Makers of foundry patterns, packaging moulds and stage scenery carve large polystyrene blocks by hand or on gantry mills that cannot undercut. They need a robotic milling cell: a six-axis robot with a milling spindle, and a work table in front of it. The cell runs two shifts indoors, in fine foam dust. Blocks weigh up to 30 kg. Chips must be drawn off at the cut, also inside deep cavities. The customer supplies the controller cabinet, the suction unit and the fence.

The maker builds special machines. It has fabrication, machining, painting and assembly shops, and regular suppliers of castings, forgings, extrusions, plastics, rubber, gears, heat treatment, hydraulics, drives and electronics.

| Item | Target or limit |
|---|---|
| Volume | 100 a year |
| Reach, swivel axis to wrist centre | 2,500 mm |
| Payload at the tool flange | 180 kg |
| Tool flange | ISO 9409-1-125-6-M10 |
| Speed, first three / wrist axes | at least 100 / 150°/s |
| Swivel range | at least ±165° |
| Table top | at least 900 x 900 mm, 550 to 700 mm high |
| Clamping points | at most 110 mm apart |
| Upright cutter's tip, over the whole table | 0 to 800 mm above it |
| Cavity depth | 250 mm |
| Robot's floor space | within a circle of 1,600 mm |
| Mass without cabinet | at most 2,400 kg |
| Runaway (ISO 10218-1) | mechanical stops on the first three axes halt the stretched arm with rated load from full speed |
| Service | each axis motor comes out with the arm standing |
| Connections | M20 floor anchors, 400 V three-phase controller, 40 mm suction hose at 0.2 bar |

---

**What the far corner of the table asks**

1. **Table place and load cases.** I put a 1,000 mm square top 630 mm high, its centre 1,965 mm ahead of the swivel axis and 50 mm aside. The far corner is then √(550² + 2,465²) = 2,526 mm from that axis. With the cutter upright, the wrist centre stays 215 + 30 + 74 = 319 mm short of the tip, and 674 mm above it. The hardest loads are the arm stretched level with 180 kg, and a runaway into a stop.

2. **A riser, not the floor.** The shoulder lies 350 mm out from the swivel axis, so over the far corner the wrist centre is 1,857 mm ahead of it. On the floor the shoulder would be 675 mm high. A tip 800 mm above the table would then ask √(1,857² + 1,429²) = 2,343 mm of links that span 2,156 mm. A 560 mm riser cuts this to 2,051 mm. It is a tube of 660 x 10 mm between two plates, with eight gussets. Motor 2's peak torque and the counterbalance's 6.5 kN m together stress the tube by only 19.9 kN m / 3.3 x 10⁶ mm³ = 6 MPa.

**Carrying 180 kg at full stretch**

3. **A motor at the elbow.** A parallelogram would keep that motor low. But links of 350 + 1,155 + 1,000 = 2,505 mm reach 2,500 only with the elbow almost straight, close to a parallelogram's dead centre. So the elbow gets its own motor and reducer.

4. **A gas-loaded cylinder at the shoulder.** The level arm with payload weighs on the shoulder with about 8,800 N m, and the motor and reducer are rated at 4,780. A hydraulic cylinder of 70/40 mm with nitrogen accumulators pulls 2,592 mm² x 12 MPa = 31 kN on a 210 mm lever, or 6,500 N m, at full lean. At most about 3,200 N m is left for the motor. If the pressure is lost, the brake alone holds 8,800 / 201 = 44 N m. With the 1.3 usual for axes that can drop, a raised arm asks for 1.3 x 44 = 57 N m, which a brake of 50 would miss. So motor 2 has one of 60 N m, 42 mm long, and motors 1 and 3 take the same, to keep all three alike. The 3 N m to spare rest on an estimated weight, which must be worked out from the castings before release.

5. **Two motor sizes for six axes.** These are 28 N m and 7.5 N m servos on cycloidal reducers, which take shocks and carry the joint in their own bearings; only A5 has a further ball bearing, on its far side. Gear efficiency is taken as 0.85.

| Axis | Need | Rated / peak, N m | °/s |
|---|---|---|---|
| A1 swivel | about 2,790 kg m² to start; the peak gives 4.8 rad/s² | 4,760 / 13,330 | 120 |
| A2 shoulder | about 3,200 N m | 4,780 / 13,380 | 115 |
| A3 elbow | about 3,200 N m | 4,400 / 12,320 | 112 |
| A4 roll | 180 kg up to 476 mm off axis | 840 / 2,350 | 179 |
| A5 bend | 180 x 9.81 x 0.215 = 380 N m | 840 / 2,350 | 172 |
| A6 flange | 180 kg up to 362 mm off axis | 640 / 1,790 | 219 |

**Turning the wrist from behind the elbow**

6. **Three shafts, one inside another.** Motors in the wrist would need power leads through ±350° of roll, and would widen the part that enters the work. Behind the elbow they also balance the forearm. Belts, two tubes and a core shaft carry the motion forward; bevel gears and belts take it round the bend. The outer tube is 48 mm across because the elbow's 30 mm input shaft crosses 41 mm from its axis, which leaves 2 mm. The middle tube would whirl at about 5,500 rpm and runs at 3,755, so it is straightened, ground and balanced, with 2.6 mm of air round it.

7. **The wrist unplugs.** The tubes slide into their rear pulleys on greased keys, so once the spindle's conduit is released, the wrist comes off by the screws of reducer 4 alone.

**Stopping a runaway arm**

8. **Cups that fold.** At full swivel speed the arm holds ½ x 2,790 x 2.09² = 6.1 kJ. Polyurethane takes some 2 to 3 J/cm³, so it would need over two litres at each stop. An aluminium cup of 53 mm with a 3.5 mm wall folds at an estimated mean of 63 kN, and needs 97 mm of the 112 mm or so that it can fold. That is with the drive cut: motor 1 at its peak would add 13,330 x 0.097 / 0.31 = 4,200 J, more than the cup has left. So the controller must cut it past ±185°, which the buyer hasn't confirmed yet. Grooves start the folds. A cup is renewed after a blow. Shoulder and elbow have shorter cups with 4 mm walls. The elbow folds down by 138° and meets its cup at 139.5°. In the same proportion that cup can fold by 37 of its 50 mm, or some 13°, and is folded up at 139.5 + 13 = 152.5°. From about 157° the wrist could touch the shoulder's buffer, and with a range of 155° the cup would be met only at 156.5°.

9. **A trailing stop on the swivel.** A fixed dog between such buffers would end at about ±135°. Here the dog drags a loose ring, whose tab meets the buffers after ±186.5°.

**Cutting, chips and cables**

10. **A hollow cutter.** A hood at the spindle's nose would sit 366 mm from the tip. Suction through an 11 mm bore in the cutter and a hollow spindle works inside the cavity. The cutter stands 298 mm out of its nut and would whirl near 10,000 rpm, so the inverter stops at 6,000.

11. **Leads through the swivel axis.** Reducer 1 is hollow. Eleven leads and the hose pass through a 100 mm bore, with 1.3 m free to twist in the riser. Four of the leads end at motors 1 and 2; conduits carry the rest on to a terminal box on the arm housing, and to the spindle.

12. **A plain steel table.** A 20 mm top has 121 M10 holes, 95 mm apart. Four square posts carry it, with panels between them and jack screws in the foot.

**How it is made, at 100 a year**

- Base, column and link arm: sand-cast ductile iron, for stiffness and for the lugs that take the stops. Arm housing, fork, swing housing and wrist covers: sand-cast A356, since each kilogram at the wrist costs about 21 N m at the shoulder. Most cast faces have 2° of draft, and most machined ones 3 mm of stock.
- Riser, table pedestal and the counterbalance's bracket: cut plate and sawn tube, welded. The riser's deck is faced after welding.
- Most shafts, the bearing cartridges and the tool flange: turned C45. The wrist's core shaft is hardened shaft steel. Seats that carry bearings are ground on the shafts.
- Motor housings: sawn from an extrusion. Motor flanges and end shields: milled from aluminium plate. Motor caps: spun. Shroud: vacuum-formed ABS.
- Bought: reducers, motor actives, brakes, encoders, bearings, bevel gears, belts, cylinder, spindle, conduits. Reducers 2 and 3 must be ordered for momentary moments of 22 and 8 kN m, an estimate of what a swivel crash puts on them.

**Order of assembly and service**

1. Weld and paint riser and table; anchor the riser and clad it with its two rolled sheets.
2. Build the six motors on the bench.
3. Bolt column, reducer 1 and base together from below; lower them onto the riser's two locating pins; fit connector plate and shroud.
4. Fit motor 1, reducer 2, motor 2 and the link arm; pin in the counterbalance without pressure.
5. Fit reducer 3, the rear pulleys, their belts and the wrist motors to the arm housing. Build the wrist, plug it in, add motor 3, and hang the arm on the link arm.
6. Fit conduits, bracket and spindle; anchor the table; fill with oil, charge the accumulators, set the axes' zero points.

For service, each motor leaves along its own axis after two plugs and four screws. It takes its brake with it, so the arm is propped first. At A2 the cylinder's pressure is then let off too, since its 6,500 N m would lift an empty level arm of 8,800 - 180 x 9.81 x 2.370 = 4,600 N m. Motors 4 and 5 first slide inward in their slots to free the belt. Oil is drained first at A2 and A3.

**Check against the brief**

- Volume: met; no process needs more than 100 a year.
- Reach: met. The link arm stops at 85° forward, which leaves 350 + 1,155 x sin 85° + 1,000.8 = 2,501 mm. A link arm of 1,150 mm would miss by 4 mm.
- Payload: met on torque at the flange face, with 3,200 of 4,400 N m used at the elbow; less is allowed further out.
- Tool flange: met, six M10 on a 125 mm circle round an 80 mm bore.
- Speeds: met, 112 and 172°/s at the slowest axes.
- Swivel: met, ±185°.
- Table: met, 1,000 mm square and 630 mm high. A 30 kg block loads its posts by 294 N / 8,900 mm² = 0.03 MPa.
- Clamping points: met, 95 mm apart. Four of the holes also hold the top from below. Their screws are M10 x 30, which leaves 10 mm of thread for a clamp; 35 mm long, they would leave only 5.
- Upright cutter: met, with 2,051 of 2,156 mm used at the far corner, and the elbow folded by 135 of its 138° at the near edge.
- Cavity depth: met, 298 mm. The edges are 215 mm long, so a deep wall takes two steps.
- Floor space: met, 1,427 mm over the screw heads.
- Mass: not shown yet. Riser and shroud 700, table 370, spindle and dress pack 50 and the arm's estimated 1,080 make about 2,200 of 2,400 kg; the arm has to be summed up piece by piece.
- Runaway stops: to be tested, once the energies at shoulder and elbow are worked out against their cups. The elbow's cup is folded up at 152.5°, before the wrist can touch the shoulder's buffer at about 157°. One cup from each lot of bar must be crushed, and all the stops need a type test.
- Motor exchange: to be tested on the first machine.
- Chip suction: to be tested.
- Connections: met, with eight 22 mm holes for M20 anchors, 400 V drives and a 40 mm hose stub.
- Two shifts in foam dust: open. Shafts have lip seals and the terminals an IP65 housing, but the life of reducers, belts and twisting leads needs a sum, and the sealing a test.

Weak spots that stay open:

- The column's front stop lug may hold a shrinkage void, so the roots of both lugs are tested by ultrasound. A feeder or chill there has to be settled with the foundry.
- Only the controller keeps the spindle off the arm and table. With the conduit fitted, it also holds A4 and A6 together within 200°. I must still ask the buyer whether his can do both.

design.py (build123d, millimetres) builds the pieces and their assembly, and ends with product, the parts list, where each made piece names the folder of its shop programs. Its other words: bodies: what moves as one, the first standing still; joins: how the copies of a body hold; joints: a tree, each at 0 in the pose drawn; stops: copies that meet at the end of a range; loops: pins that close a linkage; couples: gears, screws, belts and cables; followers: pushed along until they touch; cables: drawn only; order: each copy with the way it comes from, and how far; show: about six seconds of the product at work; stands: false if it is held, hung or bolted down; mounted: what a wall, door or bench holds; pushed: stays until it is moved on; yearly: how many are made in a year; spec: the ratings, loads, sizes and flows of such a product; drives: what moves each axis; tools: tool points with their payload. Part 1 of 6:

FILE: design.py
"""Six-axis foam milling robot of 2,500 mm reach, with its spindle, shrouded riser and work table."""

import math
from bisect import bisect
from collections import defaultdict
from dataclasses import dataclass, replace
from functools import cache
from itertools import accumulate

from build123d import *


# The links share one frame: X runs along the link, Z along its joint axis toward the right.

# ---- Axes
RISER_H = 560
SHOULDER_UP, SHOULDER_OUT = 675, 350
LINK_L, FOREARM_L, FOREARM_DROP, FLANGE_OUT = 1155, 1000, 41, 215
LEAN, ELBOW = 42, 100  # the link arm leans back from upright; the forearm is folded down from straight
RISE = 90 + LEAN - ELBOW  # the forearm's slope, which the wrist takes out again
LEAN_BACK, LEAN_FORWARD, ELBOW_UP, ELBOW_DOWN = 50, 85, 120, 138
SWIVEL, ROLL, BEND = 185, 350, 125
PAYLOAD = 180

# ---- Shop standards
PITCH = {3: 0.5, 4: 0.7, 5: 0.8, 6: 1, 8: 1.25, 10: 1.5, 12: 1.75, 16: 2, 20: 2.5}
CLEARANCE = {3: 3.4, 4: 4.5, 5: 5.5, 6: 6.6, 8: 9, 10: 11, 12: 13.5, 16: 17.5, 20: 22}
HEAD = {3: 5.5, 4: 7, 5: 8.5, 6: 10, 8: 13, 10: 16, 12: 18, 16: 24, 20: 30}  # ISO 4762
COUNTERBORE = {3: 6.5, 4: 8, 5: 10, 6: 11, 8: 15, 10: 18, 12: 20, 16: 26, 20: 33}
DRILL_POINT, JIG_DRILL_POINT = 140, 118
LEAD_IN = 0.6
PRESS, BEARING_PRESS, SLIP, REGISTER = 0.02, 0.015, 0.04, 0.1  # on the diameter; the last is the play of a spigot where one side is milled
DRAFT, STOCK = 2, 3  # of the castings: degrees, and millimetres on machined faces
BEARINGS = {"6013": (65, 100, 18), "6202": (15, 35, 11), "6204": (20, 47, 14), "6205": (25, 52, 15), "6207": (35, 72, 17),
            "61901": (12, 24, 6), "61906": (30, 47, 9), "61908": (40, 62, 12), "61912": (60, 85, 13)}
HOUSED = {size: (d - PRESS / 2, w) for size, (_, d, w) in BEARINGS.items()}  # the seats of outer rings that locate a shaft, N7
FLOAT = 1  # the other bearing slides on its seat and has so much room, since aluminium grows more than steel
CIRCLIPS = {12: (11.5, 1, 3.3), 16: (15.2, 1, 3.7), 20: (19, 1.2, 4), 40: (37.5, 1.75, 6), 60: (57, 2, 7.4)}  # DIN 471: groove, thickness and lug
BORE_CIRCLIP = (25.2, 1.2, 4.2)  # the same of DIN 472, for a bore of 24
CENTRE_THREADS = {16: (5, 13), 19: (6, 16), 32: (12, 28)}  # DIN 332 D, by the shaft's end. A hub is warmed to 120 C and drawn to its shoulder by this thread, so that no bearing takes the force
WIDE_WASHER = (18, 6.4, 1.6)  # ISO 7093, M6
DOWEL_D, DOWEL_L, CLINCH_HOLE, STANDOFF_D, SET_SCREW_L, LUG_T, LUG_L = 8, 20, 8.75, 4.2, 8, 1.2, 20
CASE_PIN_L = {6: 16, 8: DOWEL_L, 10: DOWEL_L}  # of the dowel that clocks a reducer's case on its link
CORD, CORD_GROOVE = 2, (2.8, 1.5)  # O-rings under the reducers' flanges
SHEAR_PIN, SHIM_T = (16, 45), 0.5  # the shims are chosen at assembly, to set the backlash of the mitre gears
OIL_THREAD, OIL_PLUG_SUNK, OIL_WAY = (10, 1), 3, 6  # every gear room is an oil bath, with one plug to fill it and one to drain it
# Each axis has a reamed hole on each of its two sides. At the mastering pose those of A1 lie in line and take one pin; the others are parallel and take the two pins of a bridge gauge
GAUGE_D, GAUGE_DEEP = 6, 10
LIFT_THREAD, LIFT_SEAT = (16, 27), 38  # for the swivel eyebolts by which the column and the link arm are lifted

HERE = Location()
AHEAD, ASTERN, UNDER = Rot(0, 90, 0), Rot(0, -90, 0), Rot(180, 0, 0)  # z turned to +X, -X and -Z


def polar(r, angle):
    return r * math.cos(math.radians(angle)), r * math.sin(math.radians(angle))


def ring(d, count, first=0):
    return [polar(d / 2, first + 360 * k / count) for k in range(count)]


def radial(angle, z):
    """A frame whose z points outward at that angle and height."""
    return Rot(0, 0, angle) * Pos(0, 0, z) * AHEAD


def corners(x, y, at=(0, 0)):
    return [(at[0] + i * x, at[1] + j * y) for i, j in ((1, 1), (-1, 1), (-1, -1), (1, -1))]


@dataclass(frozen=True)
class Holes:
    """Like holes in the face at height z of a frame; side is the way that the face looks."""
    frame: Location
    z: float
    side: int
    spots: list
    d: float
    depth: float
    pitch: float = 0
    blind: bool = False
    reamed: bool = False
    sink_d: float = 0
    sink: float = 0
    spare: float = 0  # how far the drill goes past the reamer
    point: float = DRILL_POINT

    @property
    def core(self):
        return round(self.d - self.pitch + 0.01, 1) if self.pitch else self.d - (0.5 if self.d > 13 else 0.2) * self.reamed

    @property
    def drilled(self):
        return self.depth + self.blind * (math.ceil(3 * self.pitch) + self.spare)

    def mouths(self, sunk=0):
        return [self.frame * Pos(u, v, self.z - self.side * sunk) * (HERE if self.side > 0 else UNDER) for u, v in self.spots]

    def threads(self):
        return [{"male": False, "d": self.d, "pitch": self.pitch, "from": a.position, "to": b.position}
                for a, b in zip(self.mouths(), self.mouths(self.depth))]


def tapped(frame, z, side, spots, m, depth, blind=True, pitch=0):
    return Holes(frame, z, side, spots, m, depth, pitch or PITCH[m], blind)


def clear(frame, z, side, spots, m, depth, sink=0):
    return Holes(frame, z, side, spots, CLEARANCE[m], depth, sink_d=COUNTERBORE[m] * bool(sink), sink=sink)


def reamed(frame, z, side, spots, d, depth, blind=True, spare=1):
    return Holes(frame, z, side, spots, d, depth, blind=blind, reamed=True, spare=spare)


def gauge_hole(frame, r):
    return reamed(frame, r, 1, [(0, 0)], GAUGE_D, GAUGE_DEEP, spare=0)


def oil_port(frame, mouth, room):
    """The way of the oil along z of a frame, from the height mouth down into the room; and the thread of its plug."""
    return [Holes(frame, mouth, 1, [(0, 0)], OIL_WAY, mouth - room), tapped(frame, mouth, 1, [(0, 0)], OIL_THREAD[0], OIL_PLUG_SUNK + SET_SCREW_L + 3, pitch=OIL_THREAD[1])]


@dataclass(frozen=True)
class Seat:
    """A round machined face or bore, open from its floor at z toward side. core is the hole that is there before; a fit has a lead-in."""
    frame: Location
    z: float
    side: int
    d: float
    high: float
    core: float = 0
    fit: bool = False

    @property
    def floor(self):
        return self.frame * Pos(0, 0, self.z) * (HERE if self.side > 0 else UNDER)


@dataclass(frozen=True)
class Flat:
    """A machined flat over the rectangle from low to high, open from z toward side."""
    frame: Location
    z: float
    side: int
    low: tuple
    high: tuple
    stock: float


@dataclass(frozen=True)
class Slot:
    """A milled slot of width d along x of a frame, from the centre first to the centre last; it is open from z upward."""
    frame: Location
    z: float
    d: float
    first: float
    last: float
    high: float

    def outline(self, inset=0):
        r = self.d / 2 - inset
        return rounded_box(self.first - r, -r, self.last + r, r, r)


@dataclass(frozen=True)
class Key:
    """A DIN 6885 A key, sunk so deep in a shaft of diameter d; z is its middle."""
    d: float
    w: float
    h: float
    length: float
    sunk: float
    z: float

    @property
    def name(self):
        return f"Key {self.w}x{self.h}x{self.length}"

    @property
    def place(self):
        return Pos(self.d / 2 - self.sunk, 0, self.z) * AHEAD

    @property
    def way(self):
        return self.d / 2 - self.sunk + self.h + 0.2


@dataclass(frozen=True)
class Clip:
    """A DIN 471 circlip on a shaft of diameter d; its groove runs from z toward the shaft's end."""
    d: float
    z: float

    @property
    def root(self):
        return CIRCLIPS[self.d][0]

    @property
    def width(self):
        return CIRCLIPS[self.d][1] + 0.1


@dataclass(frozen=True)
class Pulley:
    """An AT10 pulley on a hub of steps (diameter, from, to); its teeth begin at start."""
    teeth: int
    key: Key
    hub: list
    start: float
    flanged: bool = False
    cuts: tuple = ()
    funnel: float = 0  # the lead-in of one that its shaft plugs into; the others are drawn on, and have threads for a puller


# ---- Servo motors: along z from the mounting face
@dataclass(frozen=True)
class Motor:
    name: str
    square: float
    notch: float
    bolt_circle: float
    bolt: int
    spigot: float
    flange: float
    housing_end: float
    cap: tuple  # diameter, height, and the same of its nub
    tie: int
    tie_circle: float
    stator_d: float
    rotor_d: float
    stack: tuple
    winding: float  # how far the end windings stand out of the stack
    shaft: tuple  # diameter and length of the drive end, diameter of the rotor's seat and of the brake's
    bearings: tuple
    seal_d: float
    brake: tuple
    lead_hole: tuple
    socket: tuple  # the power socket: thread, place along the housing, and diameter, height and reach of its plug
    keys: tuple
    torque: float
    brake_torque: float
    grams: tuple  # stator, rotor, brake

    @property
    def register(self):
        """The housing's bore in front of the shoulder on which the stator stops."""
        return self.stator_d - 2 * STATOR_SHOULDER

    @property
    def rear_bearing(self):
        return self.housing_end - SHIELD_SPIGOT

    @property
    def passage(self):
        """The shield's bore, which centres the brake."""
        return BEARINGS[self.bearings[1]][1] - 5

    @property
    def shield_end(self):
        return self.housing_end + SHIELD_T

    @property
    def bearing_end(self):
        return BEARING_START + BEARINGS[self.bearings[0]][2]

    @property
    def ties(self):
        return ring(self.tie_circle, 4, TIE_ANGLE)

    @property
    def cap_screws(self):
        return ring(self.tie_circle, 4, -TIE_ANGLE)

    @property
    def bolts(self):
        return ring(self.bolt_circle, 4, 45)

    @property
    def brake_end(self):
        return self.shield_end + self.brake[1]

    @property
    def brake_screws(self):
        return ring(self.brake[0] - 10, 3, 60)

    @property
    def clip(self):
        return Clip(self.shaft[3], self.brake_end - 4)


SPIGOT_H, BEARING_START, SEAL_W, SHIELD_T, SHIELD_SPIGOT, TIE_ANGLE, CAP_T, CAP_BEND = 3.5, 10, 7, 20, 5, 25, 2, 2
NOTCH_R, FLANGE_CORNER, STATOR_SHOULDER, AIR_GAP, WAVE_H, WAVE_T = 6, 8, 1.5, 0.6, 2, 0.4
ENCODER_D, ENCODER_H, ENCODER_BORE, ENCODER_CIRCLE, ENCODER_SPIGOT, ENCODER_COLLAR = 40, 14, 10, 48, (35, 2), (16, 6)
SIGNAL_THREAD, SOCKET_THREAD_L, SIGNAL_SOCKET = 12, 8, (16, 12, 34)
MAIN = Motor("Main motor", 190, 31, 215, 12, 130, 18, 145, (163, 66, 45, 22), 6, 178, 160, 100, (42, 126), 10, (32, 58, 45, 20), ("6207", "6205"), 62, (126, 42),
             (71, 10), (25, 126, 44, 28, 64), (Key(32, 10, 8, 45, 5, -31), Key(20, 6, 6, 25, 3.5, 184)), 28, 60, (7200, 3900, 3400))
WRIST = Motor("Wrist motor", 110, 17, 130, 8, 80, 14, 132, (90, 46, 30, 10), 4, 102, 92, 54, (36, 114), 8, (19, 64, 26, 12), ("6204", "6202"), 40, (70, 26),
              (39.5, 7), (16, 118, 26, 34, 46), (Key(19, 6, 6, 50, 3.5, -34), Key(12, 4, 4, 14, 2.5, 165)), 7.5, 10, (2300, 1000, 650))
MOTOR_6 = replace(WRIST, shaft=(16, 24, *WRIST.shaft[2:]), keys=(Key(16, 5, 5, 16, 3, -13), WRIST.keys[1]))  # it carries no pulley, so its shaft is short


# ---- Cycloidal reducers
@dataclass(frozen=True)
class Reducer:
    name: str
    body_d: float
    length: float
    flange_d: float
    flange: tuple
    case_screw: int
    case_spots: list
    case_side: int  # the side of the flange on which the screws' heads lie
    case_sink: float
    carrier_d: float
    carrier_screw: int
    carrier_spots: list
    carrier_sink: float  # screws pass through the carrier from counterbores this deep; 0: it is tapped
    dowel: tuple
    input_d: float
    ratio: float
    kilograms: float
    case_pin: tuple  # diameter, radius and angle of the case's dowel

    @property
    def case_pin_at(self):
        return polar(*self.case_pin[1:])

    @property
    def case_pin_l(self):
        return CASE_PIN_L[self.case_pin[0]]

    @property
    def seat(self):
        return self.flange[self.case_side < 0]

    @property
    def play(self):
        """Of its pilots, on the diameter."""
        return round(self.body_d / 2500, 2)

    @property
    def cord_d(self):
        return self.body_d + 3


PILOT, CASE_GAP = 4, 7  # a carrier sits so deep in its link, and stands so far out of its case
NECK_SLOTS = [side * a - 90 for side in (1, -1) for a in (40, 58, 76, 94, 112, 130, 148, 166)]
ROLL_SCREWS = [side * 90 + a for side in (1, -1) for a in range(-45, 46, 18)]
R1 = Reducer("A1 reducer", 440, 170, 510, (80, 140), 12, [polar(244, a) for a in NECK_SLOTS], -1, 45, 380, 16, ring(310, 12, 15), 0, (155, 0), 160, 50, 112, (10, 238, 90))
R2 = Reducer("A2 reducer", 290, 125, 350, (84, 115), 12, ring(322, 24, 7.5), -1, 0, 250, 16, ring(200, 16, 11.25), 0, (70, 0), 30, 201, 58, (10, 161, 30))
R3 = Reducer("A3 reducer", 232, 124, 280, (32, 57), 12, ring(256, 16, 11.25), -1, 0, 196, 16, ring(150, 12, 15), 0, (48, 0), 30, 185, 40, (10, 128, 45))
R4 = Reducer("A4 reducer", 200, 100, 250, (CASE_GAP, 90), 8, [polar(116, a) for a in ROLL_SCREWS], -1, 59, 160, 10, ring(125, 10), 40, (0, 62.5), 62, 131, 24, (8, 113, 22))
R5 = Reducer("A5 reducer", 156, 62, 186, (44, 60), 6, ring(173, 18, 10), 1, 0, 124, 10, ring(98, 12)[1:], 12, (49, 0), 20, 131, 11, (6, 86.5, 0))
R6 = Reducer("A6 reducer", 146, 65, 176, (37, 53), 6, ring(163, 16, 11.25), -1, 0, 120, 8, ring(102, 12, 15), 0, (45, 0), 20, 101, 9, (6, 81, 45))
THROUGH_BORE = {R1.name: 130, R4.name: 36}
# Reducer 3's input gear is fixed on its motor and comes out with it. Its teeth run in the reducer's oil, behind a seal
INPUT_PINION, INPUT_HUB_WALL, INPUT_SCREW_SUNK, INPUT_SEAL = (28, 30, 60), 12, 20, (R3.input_d, 47, 7)
CASE_PORTS = {R1.name: (45, 25), R2.name: (0, 100), R3.name: (90, 44), R4.name: (0, 48), R5.name: (90, R5.length), R6.name: (0, 45)}  # angle and height of the oil plugs
CASE_GAUGES = {R2.name: (90, 100), R3.name: (180, 44), R4.name: (-90, 20), R6.name: (-90, 45)}  # and of the gauge hole
GEAR_EFFICIENCY, OVERLOAD = 0.85, 2.8

# ---- Riser and shroud
DRUM_D, DRUM_T, DRUM_SEAM, DRUM_SCREWS, DRUM_HOLE = 1420, 2, 2, (20, 90, 160), 7.5
PLATE_T, RISER_D, RISER_T, RISER_HOLE = 20, 660, 10, 420  # inside the drum
DECK_T, DECK_SEAT_D, DECK_FACED = 25, 830, 2  # the seat of the robot's foot is faced after welding
RISER_L = RISER_H - PLATE_T - DECK_T
GUSSETS, GUSSET_T, GUSSET_FOOT, GUSSET_HEAD, ANCHOR_CIRCLE = 8, 10, 330, 150, 1240  # for the floor's M20 anchors
PLATE_D = DRUM_D - 2 * DRUM_T
SHROUD_T, SHROUD_NECK_R, SHROUD_H, SHROUD_SCREW_R = 3.6, 232, 246, 696
SHROUD_LINE = [(678, 0, 12), (565, 68, 300), (450, 134, 300), (318, SHROUD_H, 50)]
HUMPS = [((322, -125), 66, 308), ((250, -212), 58, 272)]  # place, radius and height of the domes on the right
HUMP_DRAFT, HUMP_BLEND, SHROUD_REAR_GAP, SHROUD_POST_GAP = 14, 16, (122, 290), (40, -262, -304)
HUMP_HOLE = (24, -62, 45)  # in the front dome: its diameter, and its bearing and elevation from the dome's centre

# ---- End stops of A1, A2 and A3, sized to halt the stretched arm with its payload from full speed, as ISO 10218-1 asks
# A buffer is an aluminium cup that folds up like a bellows, and is renewed after a blow. A groove in its bore starts each fold, and a steel cap spreads the force
BUFFERS = {"Swivel buffer": (53, 6), "Buffer": (54, 3), "Elbow buffer": (54, 2)}  # diameter and number of folds, on A1, A2 and A3
BUFFER_BORE, BUFFER_FLOOR, FOLD, FOLD_GROOVE = 46, 5, 25, (48, 12, 6)  # the groove's diameter, its start in the fold and its width
BUFFER_CAP, BUFFER_CAP_IN, BUFFER_KEY_HOLE = (54, 8), 5, 9  # the key reaches the buffer's screw through the cap
BUFFER_BLOCK, BLOCK_SLANT, BUFFER_UP = (80, 60, 68), 22.5, 40  # a wedge, so that each buffer lies along the arc on which it is crushed
BLOCK_PIN, BLOCK_PIN_IN, BLOCK_SCREWS, BLOCK_THREAD = (20, 60), 32, [(-25, 0), (25, 0)], 32  # a hardened pin takes the blow, and two M16 of grade 12.9 keep the block from tipping
STOP_PIN_OVER = 0.015  # the hardened pins are m6, tight in their reamed holes
BLOCK_PAD, BLOCK_BACKING = (-56, 44, 50, 10), 56  # the cast pad under a block: its ends, half width and corner; and how deep it reaches into the link arm
STOP_GAP, STOP_LUG_W, STOP_LUG_R = 1.5, 60, 3  # degrees from the end of a range to its buffer; the width and corner of the lugs that the buffers meet

# ---- Base frame, under the shroud
BASE_D, BASE_FOOT_T, BASE_H, BASE_TOP_R, BASE_WALL, BASE_TOP_T, BASE_BORE = 820, 35, 185, 212, 16, 35, 136
BASE_SKIRT_R, FOOT_CIRCLE = 335, 750
BASE_LIFT, BASE_LIFT_SEAT = 20, 42  # four threads in the foot take the eyebolts by which the whole arm is lifted
SWORD_PIN = (15.94, 22, 3, 13, 5)  # the foot's second pin is flat-sided, and takes up 0.15 of error in the pitch: its head's diameter, height, land, width and nose
SWORD_SHANK = (12, 16)  # pressed into the deck, up to the head
BOX_HALF, BOX_END, BOX_H, BOX_WINDOW = 114, 614, 168, (84, 359, 584)
CONNECTOR_T, CONNECTOR_START, BASE_EARTH = 4, 336, (8, 438)
RELIEF, RELIEF_Y, RELIEF_FOOT = (124, 24, 139), 228, (160, 8)  # the frame that holds the harness still hangs from the base's ceiling
HARNESS_LOOP = (55, 230, 340)  # from there the harness hangs in a loop in the riser: where it turns down, how far back and how deep it goes
CONNECTORS = {"Motor socket": ((-42, 399), 63), "Hose stub": ((42, 399), 40), "Spindle socket": ((-56, 474), 32), "Wrist socket": ((0, 474), 32), "Data socket": ((56, 474), 25)}
BOARD_L, BOARD_W, BOARD_T, BOARD_AT, BOARD_HOLE_IN, BOARD_POST = 140, 64, 1.6, (0, 542), 5, 12
BOARD_PLUGS, BOARD_PLUG_H = [(38, -20), *[(x, y) for y in (20, 0) for x in (-44, -14, 16)]], 7  # the supply and the six encoders
POST_Y, POST_SEAT, POST_BOSS, POST_T, POST_W, POST_FOOT, POST_H, POST_STEP = -283, 135, 42, 25, 70, (130, 20), 183, (28, 42)  # the A1 mastering post
POST_GAUGE = ((POST_STEP[0] - POST_W) / 2, 162)
# A1's trailing stop: a dog on reducer 1's case drags a ring along, which lies between a ledge of the base and that case, until the ring's tab meets a buffer
STOP_SPIGOT, STOP_LEDGE, STOP_RING, STOP_PLAY = 412, 176.5, (468, 15), 0.8
TAB_FLARE, TAB_REACH, SWIVEL_STOP_R = 20, 328, 310  # the tab's flanks lie flat on the dog's finger when that stands so many degrees aside
STOP_TURN = SWIVEL + STOP_GAP + TAB_FLARE - 180
PAD_HOLLOW, PAD_ROOF = (30, -80, 24), 48  # the pads of the buffer blocks are cored from below: the hollow's half width and ends, and the metal over it
DOG_R, DOG_UP, DOG_T, DOG_HEAD, DOG_FINGER, DOG_SCREWS, DOG_PINS = 237, 34, 25, (100, 46), (60, 42), [(-13, 0), (13, 0)], [(-37, 0), (37, 0)]
REDUCER_1 = Pos(0, 0, BASE_H)

# ---- Rotating column: X up from the underside of its neck, Y forward
NECK_D, NECK_H, NECK_ROUND, DECK_H, DECK_FRONT, GEAR_ROOM = 510, 92, 22, 88, 32, (408, 66)
NECK_UP = BASE_H + R1.flange[1]
SHOULDER = Pos(SHOULDER_UP - NECK_UP, SHOULDER_OUT, 0)
UPRIGHT = Location(Plane((0, 0, 0), x_dir=(0, 0, 1), z_dir=(1, 0, 0)))  # a link's frame, standing up and facing -y
LEVEL = UPRIGHT.inverse()  # and the floor's axes in the column's frame
TOWER = [(70, 70, 385, -34, 222), (130, 70, 442, -34, 214), (210, 84, 505, -34, 174), (280, 108, 540, -34, 120), (350, 132, 548, -34, 104),
         (440, 150, 528, -32, 102), (530, 178, 452, -27, 100), (600, 212, 362, -20, 92), (676, 240, 325, -14, 76)]
TOWER_FULL, TOWER_WALL, TOWER_ROOM, TOWER_FACE, TOWER_BOSS_R, MOTOR_WINDOW = (4, 4), 17, 104, -35, 182, 288
PLINTH, PLINTH_OUT, PLINTH_R = ((72, 104), (70, 340)), -94, 14  # the tower's foot, which stands out on the left: its spans in X and Y
BROW = [(50, 478, 305, 128), (214, 482, 340, 42)]  # over motor 2: height, centre and radius of its root and its tip
TOWER_STOP_R, TOWER_STOP_SPAN, STOP_OUT = 217, 20, -92  # the radius, angle and height of the lugs that the shoulder's buffers meet
TOWER_STOP_HEEL = 30  # the rear one overhangs the tower, and reaches round its edge
CABLE_BORE, CABLE_TUBE, TUBE_SEAL, GROMMET_T = 100, (108, 110, 206, 12), (110, 12), 10
TUBE_MOUTH = (94, 20, 6)  # the bore, depth and lip of the sleeve that keeps the harness off the cable tube's edge
BUNDLE_CLAMP_H, BUNDLE_LUG, BUNDLE_SCREWS = 40, (18, 10), [(62, -18), (-18, 62)]  # the clamp that makes the harness turn with the column
DECK_LIFTS, TOWER_LIFT_SUNK = [(222, 10), (10, 222)], 2  # the column's third lifting thread is in the upper lug of its tower
FILLER_PLUGS, PLUG_THREAD = [(170, -12), (-10, 175)], 16  # to fill the room of the gears, and to vent it
NECK_PORT, NECK_DIMPLE = (-140, 45), (40, 9)  # the plug for the oil level, sunk in the neck's round edge: its bearing and slope, and the dimple's diameter and depth
SWIVEL_MODULE, SWIVEL_TEETH, SWIVEL_MOTOR_ANGLE, SWIVEL_GEAR = 2.5, (24, 96), 45, (175, 200)
MOTOR_1 = Rot(0, 0, SWIVEL_MOTOR_ANGLE) * Pos(SWIVEL_MODULE * sum(SWIVEL_TEETH) / 2, 0, DECK_H)
REDUCER_2 = Pos(0, 0, TOWER_FACE - R2.flange[1])

# ---- Counterbalance, in the floor's axes from the underside of the neck
# It is fitted and taken off without pressure. Filled to 70 bar with the link arm upright, it rises to 120 bar and 31 kN at full lean, and leaves motor 2 at most 3,200 of 8,800 N m.
ANCHOR, CRANK_R, BALANCER_SIDE = (350, 270), 215, -270
EYE_W, EYE_R, EYE_BORE, PIN_D, PIN_COLLAR, PIN_WASHER = 30, 38, 48, 40, 52, (50, 5)
BARREL, BARREL_BORE, ROD_D, PISTON_L, STROKE, STROKE_SPARE = (110, 70, 435), 70, 40, 30, 295, 2  # the buffer is crushed flat before the stroke ends
ACCUMULATOR_D, ACCUMULATORS_AT, PORT, GALLERY_D = 120, (130, 260), (18, 12), 6  # ports of ISO 9974, M18 x 1.5
PORT_SIDE = Rot(-70, 0, 0)  # the accumulators lie toward the column's middle, out of the link arm's way when it crushes its rear buffer
MANIFOLD, MANIFOLDS_X, SERVICE_PORT = (40, 32, 48), (195, 345), (12, 10)  # on top, for the gauge and the valve that fills and drains the oil
CHEEK_T, CHEEK_R, CHEEK_FOOT = 20, 45, 54
CARRIER_OUTLINE = [(-65, -28, 15), (-65, 90, 40), (-35, 190, 20), (-215, 420, 20), (-505, 420, 20), (-505, 125, 20), (-330, 125, 60), (-215, -28, 30)]
CARRIER_SCREWS = [(-95, 0), (-175, 0), (-95, 70), (-170, 65), (-75, 160), (-130, 130)]
CARRIER_T, SHEAR_PINS, SHEAR_PIN_IN = 50, [(-205, 35), (-62, 185)], 15
JUNCTION, JUNCTION_AT, JUNCTION_LUG, JUNCTION_PORT_UP = (210, 170, 120), (-450, 260), 24, 62
ANCHOR_SPAN = (SHOULDER_OUT + ANCHOR[0], SHOULDER.position.X - ANCHOR[1])
ANCHOR_DISTANCE = math.hypot(*ANCHOR_SPAN)
CRANK_ANGLE = -90 - math.degrees(math.atan2(ANCHOR_SPAN[1], ANCHOR_SPAN[0]))  # dead centre with the link arm upright
CRANK = Pos(*polar(CRANK_R, CRANK_ANGLE), 0)

# ---- Link arm
LINK_PARTING, LINK_WALL, LINK_FULL = -200, 14, (5, 3.6)
LINK = [(-50, -125, 125, -224, -152), (20, -158, 158, -292, -138), (90, -170, 170, -364, -130), (165, -167, 167, -398, -133), (310, -150, 150, -414, -150),
        (585, -128, 128, -420, -164), (817, -120, 120, -404, -166), (1005, -128, 128, -368, -170), (1145, -143, 143, -328, -170), (1220, -128, 128, -307, -170),
        (1299, -108, 108, -294, -170)]  # the elbow's machined face stands 2 proud of the cast skin
LINK_NOSE, LINK_ROOM = 64, (120, 1270)
HUB_R, HUB_FACES, HUB_DISH, HUB_RELIEF_R, HUB_WALL, HUB_SKIRT_R = 178, (-222, -84), 128, 166, 36, 151
HEAD_FACE, HEAD_BOSS_R, HEAD_WALL, HEAD_OPENING, HEAD_COVER, HEAD_COVER_T, HEAD_COVER_Z = -168, 122, 26, 182, 216, 3, -282
CONDUIT_WINDOW = ((905, -46), 240, 84)
HOLDER_SEAT, HOLDER, HOLDER_SCREWS, HOLDER_WALL = Pos(660, -10, -386), (40, 104, 88), [(0, -42), (0, 42)], (16, 34)  # it grips the inner conduit in the hollow
LINK_LIFTS, LINK_LIFT_Z, LINK_LIFT_BOSS = [(250, -152), (740, -116)], -245, (22, 28)  # on the rear edge, to both sides of the centre of mass
LUG_W, LUG_FACES, LUG_BORE_L = 92, (-178, -245), 67
SHOULDER_BLOCK, ELBOW_BLOCK = (27, 222, -110), (197.5, 190, -164)  # the seats of the buffer blocks: angle and radius about their joint, and height
BUFFER_SEATS = [Pos(x, 0, 0) * Rot(0, 0, angle) * Pos(r, 0, z) for x, (angle, r, z) in ((0, SHOULDER_BLOCK), (LINK_L, ELBOW_BLOCK))]
GUIDE_D, GUIDE_WALL, GUIDE_OVER, CLAMP_D, CLAMP_W, CLAMP_H, CLAMP_FOOT, CLAMP_SCREWS = 90, 3, 18, 110, 30, 64, (100, 40, 8), [(-36, 0), (36, 0)]
CLAMP_LUGS, CLAMP_SLIT, SLEEVE = (25, 22, 22), 2, (76, 20, 4)
CLAMP_SEATS = [Pos(222, 42, -422), Pos(890, 42, -402)]
GUIDE_RUN = CLAMP_SEATS[1].position - CLAMP_SEATS[0].position
GUIDE_TILT = math.degrees(math.atan2(GUIDE_RUN.Z, GUIDE_RUN.X))
GUIDE_L = round(GUIDE_RUN.length) + 2 * GUIDE_OVER
REDUCER_3 = Pos(0, 0, HEAD_FACE - PILOT)

# ---- Arm housing: X forward from the elbow, Y down
ARM_REAR, ARM_FRONT, ARM_WALL = -180, 590, 10
ARM = [(ARM_REAR - 8, -146, 228, -74, 101, 6), (-110, -147, 227, -74, 101, 6), (0, -146, 204, -75, 100, 5), (120, -130, 185, -78, 101, 4), (225, -112, 178, -86, 112, 3.2),
       (330, -102, 178, -136, 130, 2.5), (430, -98, 178, -145, 134, 2.2), (ARM_FRONT + 8, -86, 168, -127, 127, 2)]
FOREARM = Pos(0, FOREARM_DROP, 0)
ELBOW_BOSS_R, ELBOW_BOSS_BACK, ELBOW_OPENING, MOTOR_PAD_R, MOTOR_3_Z, MOTOR_PAD_T = 140, -36, 190, 128, 104, 28
ARM_STOP_R, ARM_STOP_OUT = 187, -146  # the radius and height of the lug that the elbow's buffers meet
ARM_STOP_RIB, ARM_STOP_BACK = (125, 225), -48  # behind it a rib joins the elbow's boss, and runs across the room from wall to wall
DRESS_PAD, DRESS_PAD_Z, DRESS_SCREWS = ((235, 10), 110, 84), 135, corners(24, 22, (235, 10))
BULKHEAD, BULKHEAD_HOLE, FRONT_FLANGE = (-106, -86), 58, (28, 176)
BULKHEAD_FACE, BULKHEAD_RELIEF, BULKHEAD_CIRCLE, WASHER_SEAT = 88, 77, 100, 24  # three washers hold the bearing of the rear pulleys
ELBOW_BOSS_REAR = -126  # the boss runs on behind the bulkhead, and closes reducer 3's bore toward the belts
ARM_LUGS, ARM_LUG, ARM_LUG_EYE = [(40, -152), (335, -116)], (84, 60), (22, 14)  # for shackles; the front one stands over the forearm's centre of mass
PLATE_SCREWS = [(z, side * y) for z, y in ((-53, 150), (-57, 80), (84, 35)) for side in (1, -1)]
PLATE_DOWELS = [(-57, side * 115) for side in (1, -1)]
REAR_BOSS_R, REAR_BOSS_L = 12, 36
MOTOR_PLATE, MOTOR_PLATE_SIDES, MOTOR_PLATE_R, MOTOR_PLATE_T, MOTOR_6_RAISE = 372, (-74, 100), 42, 20, 40
REAR = FOREARM * Pos(ARM_REAR, 0, 0) * ASTERN
# Motors 4 and 5 go in at the inner ends of their slots. Each belt is laid on through its window, and the motor is levered outward until the span rings true
WRIST_CENTRES, WRIST_MOTOR_SIDE, BELT_SLACK, BELT_SETTING = 125, 26, 8, 1
BELT_WINDOWS = [FOREARM * Pos(-146, side * 100, MOTOR_3_Z) * Rot(0, 0, 90) for side in (1, -1)]
WINDOW, WINDOW_WALL, WINDOW_COVER, WINDOW_SCREWS = (70, 44), 24, (108, 62, 3), [(-46, 0), (46, 0)]
FIN, FIN_AT, FIN_T, WRIST_CLAMP_Y = (170, 120), (470, -120), 24, -150  # it carries the clamp of the spindle's conduit
WRIST_MOTOR_Y = math.sqrt(WRIST_CENTRES ** 2 - WRIST_MOTOR_SIDE ** 2)
WRIST_MOTORS = {"A4": Pos(WRIST_MOTOR_SIDE, -WRIST_MOTOR_Y, MOTOR_PLATE_T), "A5": Pos(WRIST_MOTOR_SIDE, WRIST_MOTOR_Y, MOTOR_PLATE_T),
                "A6": Pos(0, 0, MOTOR_PLATE_T + MOTOR_6_RAISE)}
REDUCER_4 = FOREARM * Pos(ARM_FRONT + R4.flange[1], 0, 0) * ASTERN

# ---- Wrist: from its centre
FORK_REAR = ARM_FRONT + R4.flange[1] - FOREARM_L
APEX = -235
FORK_NECK = [(108, FORK_REAR - 12), (107, -295, 60), (80, -178)]
FORK_GAP, FORK_BRIDGE, FORK_SIDE, FORK_TAIL_R, FORK_HEAD_R, FORK_RIM, TRAY_FLOOR = 91, -172, 118, 68, {1: 112, -1: 90}, 14, 102
FORK_RINGS, BEVEL_ROOM = {1: (106, 66), -1: (72, 80)}, (90, -285, -186)
COVER_RISE, COVER_WALL, COVER_FULL, COVER_BOSS = (23, 28, 42), 5, 3.2, (8, 9)
SWING_R, SWING_FACES, SWING_NECK, SWING_ROOM_R, TRUNNION_D = 76, (-64, 44), (57, 61, 108, 115), 28, 62
REDUCER_5 = Pos(0, 0, SWING_FACES[1] - PILOT)
TOOL_FLANGE_D, TOOL_FLANGE_T, TOOL_PILOT, TOOL_CIRCLE, TOOL_DOWEL = 160, 22, (80, 8), 125, 10  # ISO 9409-1-125-6-M10
REDUCER_6 = Pos(FLANGE_OUT - TOOL_FLANGE_T, 0, 0) * ASTERN
LARGE_BEVEL, SMALL_BEVEL = (2.5, 30, 14, 34, 56, 44), (2, 20, 9, 15, 32, 20)  # module, teeth, face, front, back, hub
# Each mitre gear beyond the forearm's shafts has a 6204 right behind it. At rated torque a small gear puts 660 N on it, for 39,000 hours at full speed; the peak is 1.9 of its 6.5 kN
CARTRIDGE_D, CARTRIDGE_FLANGE, CARTRIDGE_CIRCLE, CARTRIDGE_NOSE, CROSS_END = 82, (104, 100, 104), 93, 55, 132
SMALL_GEAR_BEARING, LARGE_GEAR_BEARING, PULLEY_BEARING, CROSS_COLLAR = 35, 59, 90, 26
CROSS_SEAL, CROSS_SEAL_AT = (20, 35, 7), 78
TRUNNION_FLANGE, TRUNNION_CIRCLE, SUPPORT_BEARING = (96, 74), 83, 82
# Reducer 5 sets the axis, and the support bearing's flange is screwed down where it finds its place. Two jacking screws take it off the trunnion, bearing and all
SUPPORT_D, SUPPORT_PLAY, SUPPORT_FLANGE, SUPPORT_CIRCLE, SUPPORT_LIP = 112, 0.2, (136, 100, 104), 124, 92
PULLEY_TEETH, REAR_PULLEY_TEETH, BELT_PITCH, PULLEY_START, BELT_W, BELT_T = 23, 25, 10, 104, 16, 2  # AT10: a motor's peak pulls 570 N, half of what the teeth in mesh bear
ROLLER_D, ROLLER_CORE, ROLLER_THROW, ROLLER_X, ROLLER_SEAT, ROLLER_BOSS_R = 50, 26, 7, -138, 106, 13  # turned on its eccentric, it takes up 1.7 of belt

# ---- Shafts through the forearm: z runs back from the bevel gears' apex.
SHAFTS = FOREARM * Pos(FOREARM_L + APEX, 0, 0) * ASTERN
PULLEY_4_Z = FOREARM_L + APEX - BULKHEAD[0]
PULLEY_5_Z = PULLEY_4_Z + 50
WRIST_MOTOR_FACE = FOREARM_L + APEX - ARM_REAR + MOTOR_PLATE_T
# The three shafts are located in the wrist and come out with it. At the rear the tubes plug into their pulleys on greased keys, and the flange shaft into its motor's coupling
TUBE_BEARING, TUBE_SEAL_AT, BEND_SEAL, TUBE_FLANGE, TUBE_BEARING_CIRCLE = LARGE_BEVEL[4], 68, (32, 42, 7), (74, 79), 63
ROLL_BEARING, MIDDLE_BEARING, SHAFT_BEARING = PULLEY_4_Z - BEARINGS["61912"][2], PULLEY_5_Z - BEARINGS["61908"][2], PULLEY_5_Z + BELT_W
ROLL_HUB, BEND_HUB, FUNNEL = ROLL_BEARING - 5, MIDDLE_BEARING - 5, 1.5  # where the pulleys' hubs begin, and their lead-in
# Both tubes are cold-drawn, straightened to 0.2, ground over their whole length and balanced to G 6.3; 2.6 of air lies between them
ROLL_TUBE = [(45, 160, 195), (48, 195, ROLL_HUB - 3), (45 - SLIP, ROLL_HUB - 3, BEND_HUB - 3)]
BEND_TUBE = [(30, LARGE_BEVEL[3], TUBE_BEARING + BEARINGS["61906"][2]), (BEND_SEAL[0] - SLIP, TUBE_BEARING + BEARINGS["61906"][2], PULLEY_5_Z + 25)]
FLANGE_SHAFT = [(12, 16, SMALL_BEVEL[4] + SHIM_T), (16, SMALL_BEVEL[4] + SHIM_T, SHAFT_BEARING), (12, SHAFT_BEARING, WRIST_MOTOR_FACE)]
ROLL_STOCK, ROLL_TUBE_BORE, BEND_STOCK, BEND_TUBE_BORE = 48.3, 37.1, 32, 21  # the bend tube would whirl at 5,500 rpm; at its 3,755 a bow of 0.2 grows to 0.4
NEEDLE, NEEDLES_AT = (16, 22, 16), (36, 257, 707)  # over its longest span the flange shaft would whirl at 9,600 rpm; it runs at 3,700
ROLL_KEYS = (Key(45, 8, 5, 25, 2.8, 177), Key(45, 8, 5, 25, 2.8, PULLEY_4_Z + 12))
BEND_KEYS = (Key(30, 6, 4, 16, 2.2, 45), Key(32, 6, 4, 25, 2.5, PULLEY_5_Z + 1))
FLANGE_KEYS = (Key(12, 4, 4, 12, 2.5, 24), Key(12, 4, 4, 16, 2.5, WRIST_MOTOR_FACE - 10))
PULLEY_KEY, PULLEY_CLIP = Key(16, 5, 5, 20, 3, 117), Clip(16, PULLEY_START + BELT_W + 9)
HUB_D, SHAFT_SHOULDER, BACKLASH = 36, -2, 0.12
COUPLING_D, JAW_HUB_L, JAW_L, JAW_ANGLE, JAW_BORE = 30, 17, 14, 36, 12  # steel hubs, 0.02 tight: the fit alone carries 60 N m, and the motor's peak is 21

# ---- Spindle: z up from its nose. Bracket: z out from the tool flange, y down
BRACKET_T, BRACKET_LOW, BRACKET_HIGH = 30, (73, 262), (104, -225)
FITTING_AT, FITTING_THREAD, FITTING_BORE, FITTING_HEAD = (-11, -170), 75, 56, (86, 20)  # where the spindle's conduit ends
SPINDLE_DOWELS, ELBOW_REACH, VENTS = [(0, 125), (0, 235)], 50, (6, 44, 4, 11)
SPINDLE_W, SPINDLE_DEEP, SPINDLE_BEVEL, SPINDLE_NOSE, SPINDLE_BODY_H, SPINDLE_HEAD, SPINDLE_DROP = 140, 148, 12, (97, 42), 258, (146, 26, 415), 308
SPINDLE_SCREWS, SPINDLE_SHAFT_D, CHIP_BORE, HOSE_D = corners(45, 55, (0, 180)), 45, 11, 30
CHUCK, COLLET_NUT, COLLET, COLLET_THREAD = (63, 16, 44, 38), (50, 68), (20, 32, 40), 40  # ER32
COLLET_TAIL = COLLET[1] / 2 - (COLLET[2] - 6) * math.tan(math.radians(8))
CUTTER_D, CUTTER_END, CUTTER_FLUTES, CUTTER_LEAD = 20, -366, 215, 110
SPINDLE_RPM = 6000  # the inverter's limit: so long a cutter would whirl near 10,000

# ---- Terminal box on the arm housing, in the arm's frame
TERMINAL_X, TERMINAL_Z, TERMINAL_FLOOR, TERMINAL_H, TERMINAL_T, TERMINAL_CUT = (-420, 280), (245, 425), -150, 131, 2, (130, 110)
LID_SPACER, BOX_EARTH = 125, (150, 390)
STRUT_FOOT, STRUT_HEAD, STRUT_SCREWS = (28, -142, -40), (255, 360, 24), ((-86, -54), (275, 340))  # behind motor 3
DRESS_T, DRESS_WEB_X, DRESS_LEGS = 5, 296, ((190, -28, 48), (130, -248, -160))  # each leg ends at X, and spans two values of Y
DRESS_WEB_TOP, DRESS_WEB_FOOT = -145, (22, -5)
TERMINAL = Location(Plane((0, TERMINAL_FLOOR, 0), x_dir=(1, 0, 0), z_dir=(0, -1, 0)))
TERMINAL_SCREWS, LID_SCREW_IN = corners(45, 22, (200, 54)), 22  # along X, and above the floor
CONDUIT_D, OUTER_CONDUIT_D, FITTING_D, FITTING_UP, FITTINGS_AT = 66, 76, 90, 66, (-200, -80)
GRIP, GRIP_THREAD_L, GRIP_NUT = (100, 56), 14, (100, 8)  # the fittings whose locking rings hold the two conduits by their corrugations, and their lock nuts
OUTLET_D, OUTLET_AT, OUTLET_CIRCLE, GLAND_D, FRONT_GLAND, SIDE_GLANDS = 70, (-320, 300), 44, 40, 345, (52, 104)
STRIP, STRIP_AT = (240, 40, 80), (-110, 395)
POWER_LEAD, WRIST_LEAD, SIGNAL_LEAD = 18, 11, 7

# ---- Table
TABLE_AT, TABLE_TOP, TABLE_H, TABLE_FOOT, TABLE_HEAD, GRID, GRID_PITCH = (-50, -1965), 1000, 630, 720, 620, 11, 95
TABLE_POST, TABLE_POST_WALL, TABLE_POST_R, PEDESTAL, PANEL_T, PANEL_BACK = 120, 5, 10, 566, 6, 24
DOOR, DOOR_T, DOOR_MIDDLE, DOOR_WINDOW, DOOR_EDGE, JACK_IN, JACK_L = (314, 446), 2, 252, (250, 380), 12, 33, 70
PEDESTAL_H, HEAD_R, TOP_R = TABLE_H - 3 * PLATE_T, 10, 4


# ======== Sketches and forms

def outline(points):
    """A flat face through corners (x, y), or (x, y, radius) where they are rounded."""
    stops = []
    for before, here, after in zip(points[-1:] + points[:-1], points, points[1:] + points[:1]):
        p = Vector(*here[:2])
        if len(here) > 2 and here[2]:
            u, v = (Vector(*before[:2]) - p).normalized(), (Vector(*after[:2]) - p).normalized()
            half = math.radians(u.get_angle(v)) / 2
            leg = here[2] / math.tan(half)
            stops.append((p + u * leg, p + (u + v).normalized() * (here[2] / math.sin(half) - here[2]), p + v * leg))
        else:
            stops.append((p,))
    edges = []
    for stop, following in zip(stops, stops[1:] + stops[:1]):
        if len(stop) > 1:
            edges.append(Edge.make_three_point_arc(*stop))
        if (following[0] - stop[-1]).length > 1e-6:
            edges.append(Edge.make_line(stop[-1], following[0]))
    face = Face(Wire(edges))
    return face if face.normal_at().Z > 0 else -face


def rounded_box(x0, y0, x1, y1, r):
    return outline([(x0, y0, r), (x1, y0, r), (x1, y1, r), (x0, y1, r)])


def half_section(points):
    """The sketch of a turned shape, from corners (radius, z)."""
    return Plane.XZ * outline(points)


def turned(points):
    return Solid.revolve(half_section(points), 360, Axis.Z)


def stepped(steps, inside=False, edge=LEAD_IN):
    """The line (radius, z) along steps (diameter, from, to), with a lead-in on each outside corner."""
    way, line = (1 if inside else -1), []
    for k, (d, z0, z1) in enumerate(steps):
        free = [not 0 <= j < len(steps) or way * (steps[j][0] - d) > 3 * edge for j in (k - 1, k + 1)]
        line += [(d / 2 + way * edge, z0), (d / 2, z0 + edge)] if free[0] else [(d / 2, z0)]
        line += [(d / 2, z1 - edge), (d / 2 + way * edge, z1)] if free[1] else [(d / 2, z1)]
    return line


def shaft_section(outside, bore=()):
    """The half section of a piece turned to the steps outside, and bored to the steps bore."""
    inner = stepped(bore, inside=True) if bore else [(0, outside[0][1]), (0, outside[-1][2])]
    return half_section(stepped(outside) + inner[::-1])


def tube_section(d, bore, z0, z1):
    return half_section([(bore / 2, z0), (d / 2, z0), (d / 2, z1), (bore / 2, z1)])


def boss(r, root, top, edge=4):
    """A cast boss about z, of radius r at its top, that grows by the draft toward its root."""
    return turned([(0, root), (r + abs(top - root) * math.tan(math.radians(DRAFT)), root), (r, top, edge), (0, top)])


def rib(length, width, root, top):
    """A cast pad with round ends, along x, that grows by the draft toward its root."""
    grow = abs(top - root) * math.tan(math.radians(DRAFT))
    return Solid.make_loft([Pos(0, 0, z) * rounded_box(-length / 2 - g, -width / 2 - g, length / 2 + g, width / 2 + g, width / 2 - 2 + g).outer_wire()
                            for z, g in ((root, grow), (top, 0))], ruled=True)

def stop_lug(r, first, last, root, top):
    """A cast lug on the radius r about z, between flat faces at two angles, that grows by the draft toward its root."""
    with BuildPart() as part:
        for z in (root, top):
            grow = abs(top - z) * math.tan(math.radians(DRAFT))
            with BuildSketch(Plane.XY.offset(z)) as plan:
                Circle(r + STOP_LUG_W / 2 + grow)
                Circle(r - STOP_LUG_W / 2 - grow, mode=Mode.SUBTRACT)
                back = Pos(grow / math.sin(math.radians(last - first) / 2), 0)
                add(back * outline([(0, 0), *[polar(-2 * r, side * (last - first) / 2) for side in (1, -1)]]), mode=Mode.INTERSECT)
                fillet(plan.vertices(), STOP_LUG_R + grow)
        loft(ruled=True)
    return Rot(0, 0, 180 + (first + last) / 2) * part.part


def block_pad(root, top):
    """The cast pad of a buffer block, which grows by the draft toward its root."""
    (x0, x1, half, r), grow = BLOCK_PAD, abs(top - root) * math.tan(math.radians(DRAFT))
    return Solid.make_loft([Pos(0, 0, z) * rounded_box(x0 - g, -half - g, x1 + g, half + g, r + g).outer_wire() for z, g in ((root, grow), (top, 0))], ruled=True)


def teardrop(tail_x, tail_r, head_r):
    """The outline round a circle at the origin and a smaller one at tail_x."""
    angle = 90 + math.degrees(math.asin((head_r - tail_r) / -tail_x))
    head, tail = [[Vector(x, 0) + Vector(*polar(r, a)) for a in (angle, mid, -angle)] for x, r, mid in ((0, head_r, 0), (tail_x, tail_r, 180))]
    return Face(Wire([Edge.make_three_point_arc(*head[::-1]), Edge.make_line(head[0], tail[0]), Edge.make_three_point_arc(*tail), Edge.make_line(tail[2], head[2])]))


def machine(*features):
    """Cuts flats, slots, seats, grooves and holes from the piece that is being built."""
    for f in features:
        if isinstance(f, Flat):
            tools = [f.frame * Pos(*f.low, f.z - f.stock * (f.side < 0)) * Solid.make_box(f.high[0] - f.low[0], f.high[1] - f.low[1], f.stock)]
        elif isinstance(f, Slot):
            tools = [f.frame * Pos(0, 0, f.z) * Solid.extrude(f.outline(), (0, 0, f.high))]
        elif isinstance(f, Clip):
            tools = [Solid.revolve(tube_section(f.d + 1, f.root, f.z, f.z + f.width), 360, Axis.Z)]
        elif isinstance(f, Seat):
            r, lead = f.d / 2, LEAD_IN * f.fit
            tools = [f.floor * turned([(0, 0), (r, 0), (r, f.high - lead), *[(r + lead, f.high)] * f.fit, (0, f.high)])]
        else:
            r, core = f.d / 2, f.core / 2
            mouth = [(f.sink_d / 2, 0), (f.sink_d / 2, -f.sink), (r, -f.sink)] if f.sink else [(r, 0)]
            point = f.drilled + core / math.tan(math.radians(f.point / 2))
            end = [*[(core, -f.depth), (core, -f.drilled)] * (core < r), (0, -point)] if f.blind else [(0, -f.depth)]
            tool = turned([(0, 0), *mouth, (r, -f.depth), *end])
            tools = [place * tool for place in f.mouths()]
        add(tools, mode=Mode.SUBTRACT)


def keyseat(key):
    add(key.place * Solid.extrude(key_outline(key), (0, 0, key.h)), mode=Mode.SUBTRACT)


def key_outline(key):
    return rounded_box(-key.length / 2, -key.w / 2, key.length / 2, key.w / 2, key.w / 2)


def keyway(key, z0, z1):
    add(Pos(0, -key.w / 2, z0) * Solid.make_box(key.way, key.w, z1 - z0), mode=Mode.SUBTRACT)


def flank(module, teeth, backlash=BACKLASH, below=1.25, above=1):
    """Points (radius, half the tooth's angle) up one involute flank of 20 degrees, from root to tip, which lie so many modules off the pitch circle."""
    pitch_r, pressure = module * teeth / 2, math.radians(20)
    base, root, tip = pitch_r * math.cos(pressure), pitch_r - below * module, pitch_r + above * module
    involute = lambda r: math.tan(a := math.acos(min(base / r, 1))) - a
    half = (math.pi * module / 2 - backlash) / (2 * pitch_r) + involute(pitch_r)
    return [(r, math.degrees(half - involute(r))) for r in (root + (tip - root) * k / 6 for k in range(7))]


def gear_outline(module, teeth, socket=False):
    """A spur gear with a tooth on +x, or the toothed socket that it plugs into."""
    side, edges = flank(module, teeth, 0, 0.75, 1.25) if socket else flank(module, teeth), []
    for k in range(teeth):
        middle, step = 360 * k / teeth, 360 / teeth
        up, down = [polar(r, middle - a) for r, a in side], [polar(r, middle + a) for r, a in side[::-1]]
        edges += [Edge.make_spline([Vector(*p) for p in up]), Edge.make_three_point_arc(up[-1], polar(side[-1][0], middle), down[0]), Edge.make_spline([Vector(*p) for p in down]),
                  Edge.make_three_point_arc(down[-1], polar(side[0][0], middle + step / 2), polar(side[0][0], middle + step - side[0][1]))]
    return Face(Wire(edges))


def meshed(teeth, mate_teeth, toward):
    """The turn of a gear that meshes with an unturned mate, from which it lies at the angle toward."""
    return toward + 180 + (180 + toward * mate_teeth) / teeth


def cross_section(x, y0, y1, z0, z1, n, mid, slope, side):
    """The outline across X at x: y0 to y1 wide at height mid, z0 to z1 high. n: 2 an ellipse, 6 nearly square. Both halves lean in from mid by slope."""
    y, half, edges = (y0 + y1) / 2, (y1 - y0) / 2, []
    for high, power in zip((z1 - mid, z0 - mid), n):
        lean = min(slope * abs(high), 0.6 * half)
        turns = [k * math.pi / 400 for k in range(401)]
        rise = [abs(math.sin(t)) ** (2 / power) if 0 < k < 400 else 0 for k, t in enumerate(turns)]
        fine = [Vector(x, y + (half - lean * r) * math.copysign(abs(math.cos(t)) ** (2 / power), math.cos(t)), mid + high * r) for t, r in zip(turns, rise)]
        run = [0, *accumulate((b - a).length for a, b in zip(fine, fine[1:]))]
        spots = [(bisect(run, s := run[-1] * k / 12) - 1, s) for k in range(1, 12)]
        points = [fine[0], *(fine[i] + (fine[i + 1] - fine[i]) * ((s - run[i]) / (run[i + 1] - run[i])) for i, s in spots), fine[-1]]
        ways = [Vector(0, -lean, way * high).normalized() * (run[-1] / 12) for way in (1, -1)]
        edges.append(Edge.make_spline(points, ways, parameters=list(range(13)), scale=False))
    return Wire([edges[side < 0], Edge.make_line((x, y0, mid), (x, y1, mid))] if side else edges)


def closing(row, depth, how):
    """Rows that close an end over depth: a "dome", a barrel about "z", or "flat" with an edge of that radius."""
    x, y0, y1, z0, z1, n, mid = row
    y, out = (y0 + y1) / 2, []
    for f in (0.12, 0.2, 0.3, 0.4, 0.5, 0.6, 0.7, 0.8, 0.87, 0.93, 0.97, 0.99, 1):
        fy, fz = {"dome": (f, f), "z": (f, 1 - (1 - f) ** 4 * 1.3), "flat": (1, 1)}[how]
        edge = abs(depth) * (1 - f) * (how == "flat")
        out.append((x + depth * (1 - math.sqrt(1 - f * f)), y + (y0 - y) * fy + edge, y + (y1 - y) * fy - edge, mid + (z0 - mid) * fz + edge, mid + (z1 - mid) * fz - edge, n, mid))
    return out


def even(rows):
    """Rows at even steps, on curves that pass through the given ones and never overshoot them."""
    flat = [(*r[:5], *(r[5] if isinstance(r[5], tuple) else (r[5], r[5])), r[6]) for r in rows]
    steps = [math.hypot(b[0] - a[0], max(abs(v - u) for u, v in zip(a[1:5], b[1:5]))) for a, b in zip(flat, flat[1:])]
    rates = [[(v - u) / h for u, v in zip(a, b)] for a, b, h in zip(flat, flat[1:], steps)]
    slopes = [rates[0], *([2 * p * q / (p + q) if p * q > 0 else 0 for p, q in zip(a, b)] for a, b in zip(rates, rates[1:])), rates[-1]]
    out, count = [], min(max(round(sum(steps) / 15), 20), 40)
    for i in range(count):
        s, k = i * sum(steps) / (count - 1), 0
        while k < len(steps) - 1 and s > steps[k]:
            s, k = s - steps[k], k + 1
        t, h = s / steps[k], steps[k]
        r = [(1 + 2 * t) * (1 - t) ** 2 * a + t * (1 - t) ** 2 * h * p + t * t * (3 - 2 * t) * b + t * t * (t - 1) * h * q
             for a, b, p, q in zip(flat[k], flat[k + 1], slopes[k], slopes[k + 1])]
        out.append((*r[:5], (r[5], r[6]), r[7]))
    return out


def body(rows, wall=0.0, start=None, end=None, side=0, past=1.0):
    """A smooth solid along X through rows (x, y0, y1, z0, z1, n, mid), or with wall the room inside it. start and end close it; side keeps the half above or below mid."""
    if wall:
        near = lambda k: (rows[max(k - 1, 0)], rows[min(k + 1, len(rows) - 1)])
        slope = lambda a, b, i: (b[i] - a[i]) / (b[0] - a[0])
        rows = [(r[0], *(r[i] + wall * math.hypot(1, slope(*near(k), i)) * (1 if i % 2 else -1) for i in range(1, 5)), *r[5:]) for k, r in enumerate(rows)]
    for way, how in ((1, start), (-1, end)):
        first, rest = (rows[0], rows[1:]) if way > 0 else (rows[-1], rows[-2::-1])
        first = (first[0] + way * (wall if how else -past * bool(wall)), *first[1:])
        rows = ((closing(first, way * max(how[0] - wall, 1), how[1]) if how else [first]) + rest)[::way]
    rows = [(*r[:6], r[6] - side * bool(wall)) for r in even(rows)]
    pairs = [(rows[max(k - 1, 0)], rows[min(k + 1, len(rows) - 1)]) for k in range(len(rows))]
    steep = [min(math.hypot(1, max(abs(b[1] - a[1]), abs(b[2] - a[2])) / (b[0] - a[0])), 4) for a, b in pairs]
    return Solid.make_loft([cross_section(*r, math.tan(math.radians(DRAFT)) * s, side) for r, s in zip(rows, steep)])


def slab(x0, x1, reach=1500):
    """All that lies between two values of X."""
    return Pos(x0, -reach, -reach) * Solid.make_box(x1 - x0, 2 * reach, 2 * reach)


def beyond_face(x, way, reach=1500):
    """All that lies past X = x, and past the draft that a cast face there has from the parting."""
    fall = reach * math.tan(math.radians(DRAFT / 2))
    wedge = outline([(x, 0), (x - way * fall, reach), (x + way * reach, reach), (x + way * reach, -reach), (x - way * fall, -reach)])
    return Solid.extrude(Plane.XZ.offset(reach) * wedge, (0, 2 * reach, 0))


def carrier_seat(r, frame, wall=0, core=0, thread=2.3):
    """What a link has where a reducer's carrier meets it: pilot, dowel hole, and screw holes through its wall or tapped in it."""
    screws = clear(frame, 0, 1, r.carrier_spots, r.carrier_screw, wall) if wall else tapped(frame, 0, 1, r.carrier_spots, r.carrier_screw, thread * r.carrier_screw)
    return [Seat(frame, 0, 1, r.carrier_d, PILOT, core, fit=True), screws, reamed(frame, 0, 1, [r.dowel], DOWEL_D, DOWEL_L / 2 + 1)]


def case_seat(r, frame, depth, core):
    """What a link has where a reducer's case meets it: a bore, a ring of tapped holes and a dowel hole."""
    side = r.case_side
    return [Seat(frame, r.seat - side * depth, side, r.body_d, depth, core, fit=True), tapped(frame, r.seat, side, r.case_spots, r.case_screw, max(2 * r.case_screw + 3, 18)),
            reamed(frame, r.seat, side, [r.case_pin_at], r.case_pin[0], r.case_pin_l / 2 + 1)]


def centre_tap(d, z, side):
    """The thread in the end of a shaft of diameter d."""
    return tapped(HERE, z, side, [(0, 0)], *CENTRE_THREADS[d])


def block_seat(frame):
    """What a link has where a buffer block meets it: a face, two tapped holes and the hole of its pin."""
    _, end, half, r = BLOCK_PAD
    return [Flat(frame, 0, 1, (-BUFFER_BLOCK[0] / 2 - 3, -half - r - 2), (end + r, half + r + 2), STOCK + 1), tapped(frame, 0, 1, BLOCK_SCREWS, 16, BLOCK_THREAD),
            reamed(frame, 0, 1, [(0, 0)], BLOCK_PIN[0], BLOCK_PIN_IN + 1)]


def block_face(side):
    """Where a buffer stands on its block; x points away from the joint."""
    return Pos(0, side * BUFFER_BLOCK[1] / 2, BUFFER_UP) * Rot(0, 0, side * BLOCK_SLANT) * Rot(-side * 90, 0, 0)


def buffer_length(buffer):
    return BUFFER_FLOOR + BUFFERS[buffer][1] * FOLD


def buffer_span(buffer, r, aside=0):
    """The angle about a joint from a block on the radius r to the face that touches its buffer's cap. That face's plane passes the joint so far aside."""
    edge = (Pos(r, 0, 0) * block_face(1) * Pos(LEAD_IN - BUFFER_CAP[0] / 2, 0, buffer_length(buffer) + BUFFER_CAP[1])).position
    return math.degrees(math.atan2(edge.Y, edge.X) - math.asin(aside / math.hypot(edge.X, edge.Y)))


def hub_tap(hub_d, bore, z, m):
    """The hole of a set screw, a quarter turn from the key."""
    return tapped(radial(90, z), hub_d / 2, 1, [(0, 0)], m, (hub_d - bore) / 2 + 1.5, blind=False)


def motor_seat(m, frame, wall, core, blind=False):
    """What a link has where a motor meets it: a bore for the spigot and four tapped holes."""
    return [Seat(frame, -wall, 1, m.spigot, wall, core, fit=True), tapped(frame, 0, 1, m.bolts, m.bolt, wall, blind)]


# ======== Standard parts

SPACER_TAP = tapped(HERE, LID_SPACER, 1, [(0, 0)], 6, 14)


@cache
def make_screw(m, length):
    """ISO 4762."""
    with BuildPart() as part:
        tip, head = min(0.12 * m, 0.6), HEAD[m] / 2
        revolve(half_section([(0, -length), (m / 2 - tip, -length), (m / 2, tip - length), (m / 2, 0), (head, 0), (head, 0.9 * m), (head - 0.1 * m, m), (0, m)]), Axis.Z)
        with BuildSketch(Plane.XY.offset(m)):
            RegularPolygon(HEAD[m] / 4, 6, major_radius=False)
        extrude(amount=-0.55 * m, mode=Mode.SUBTRACT)
    return part.part
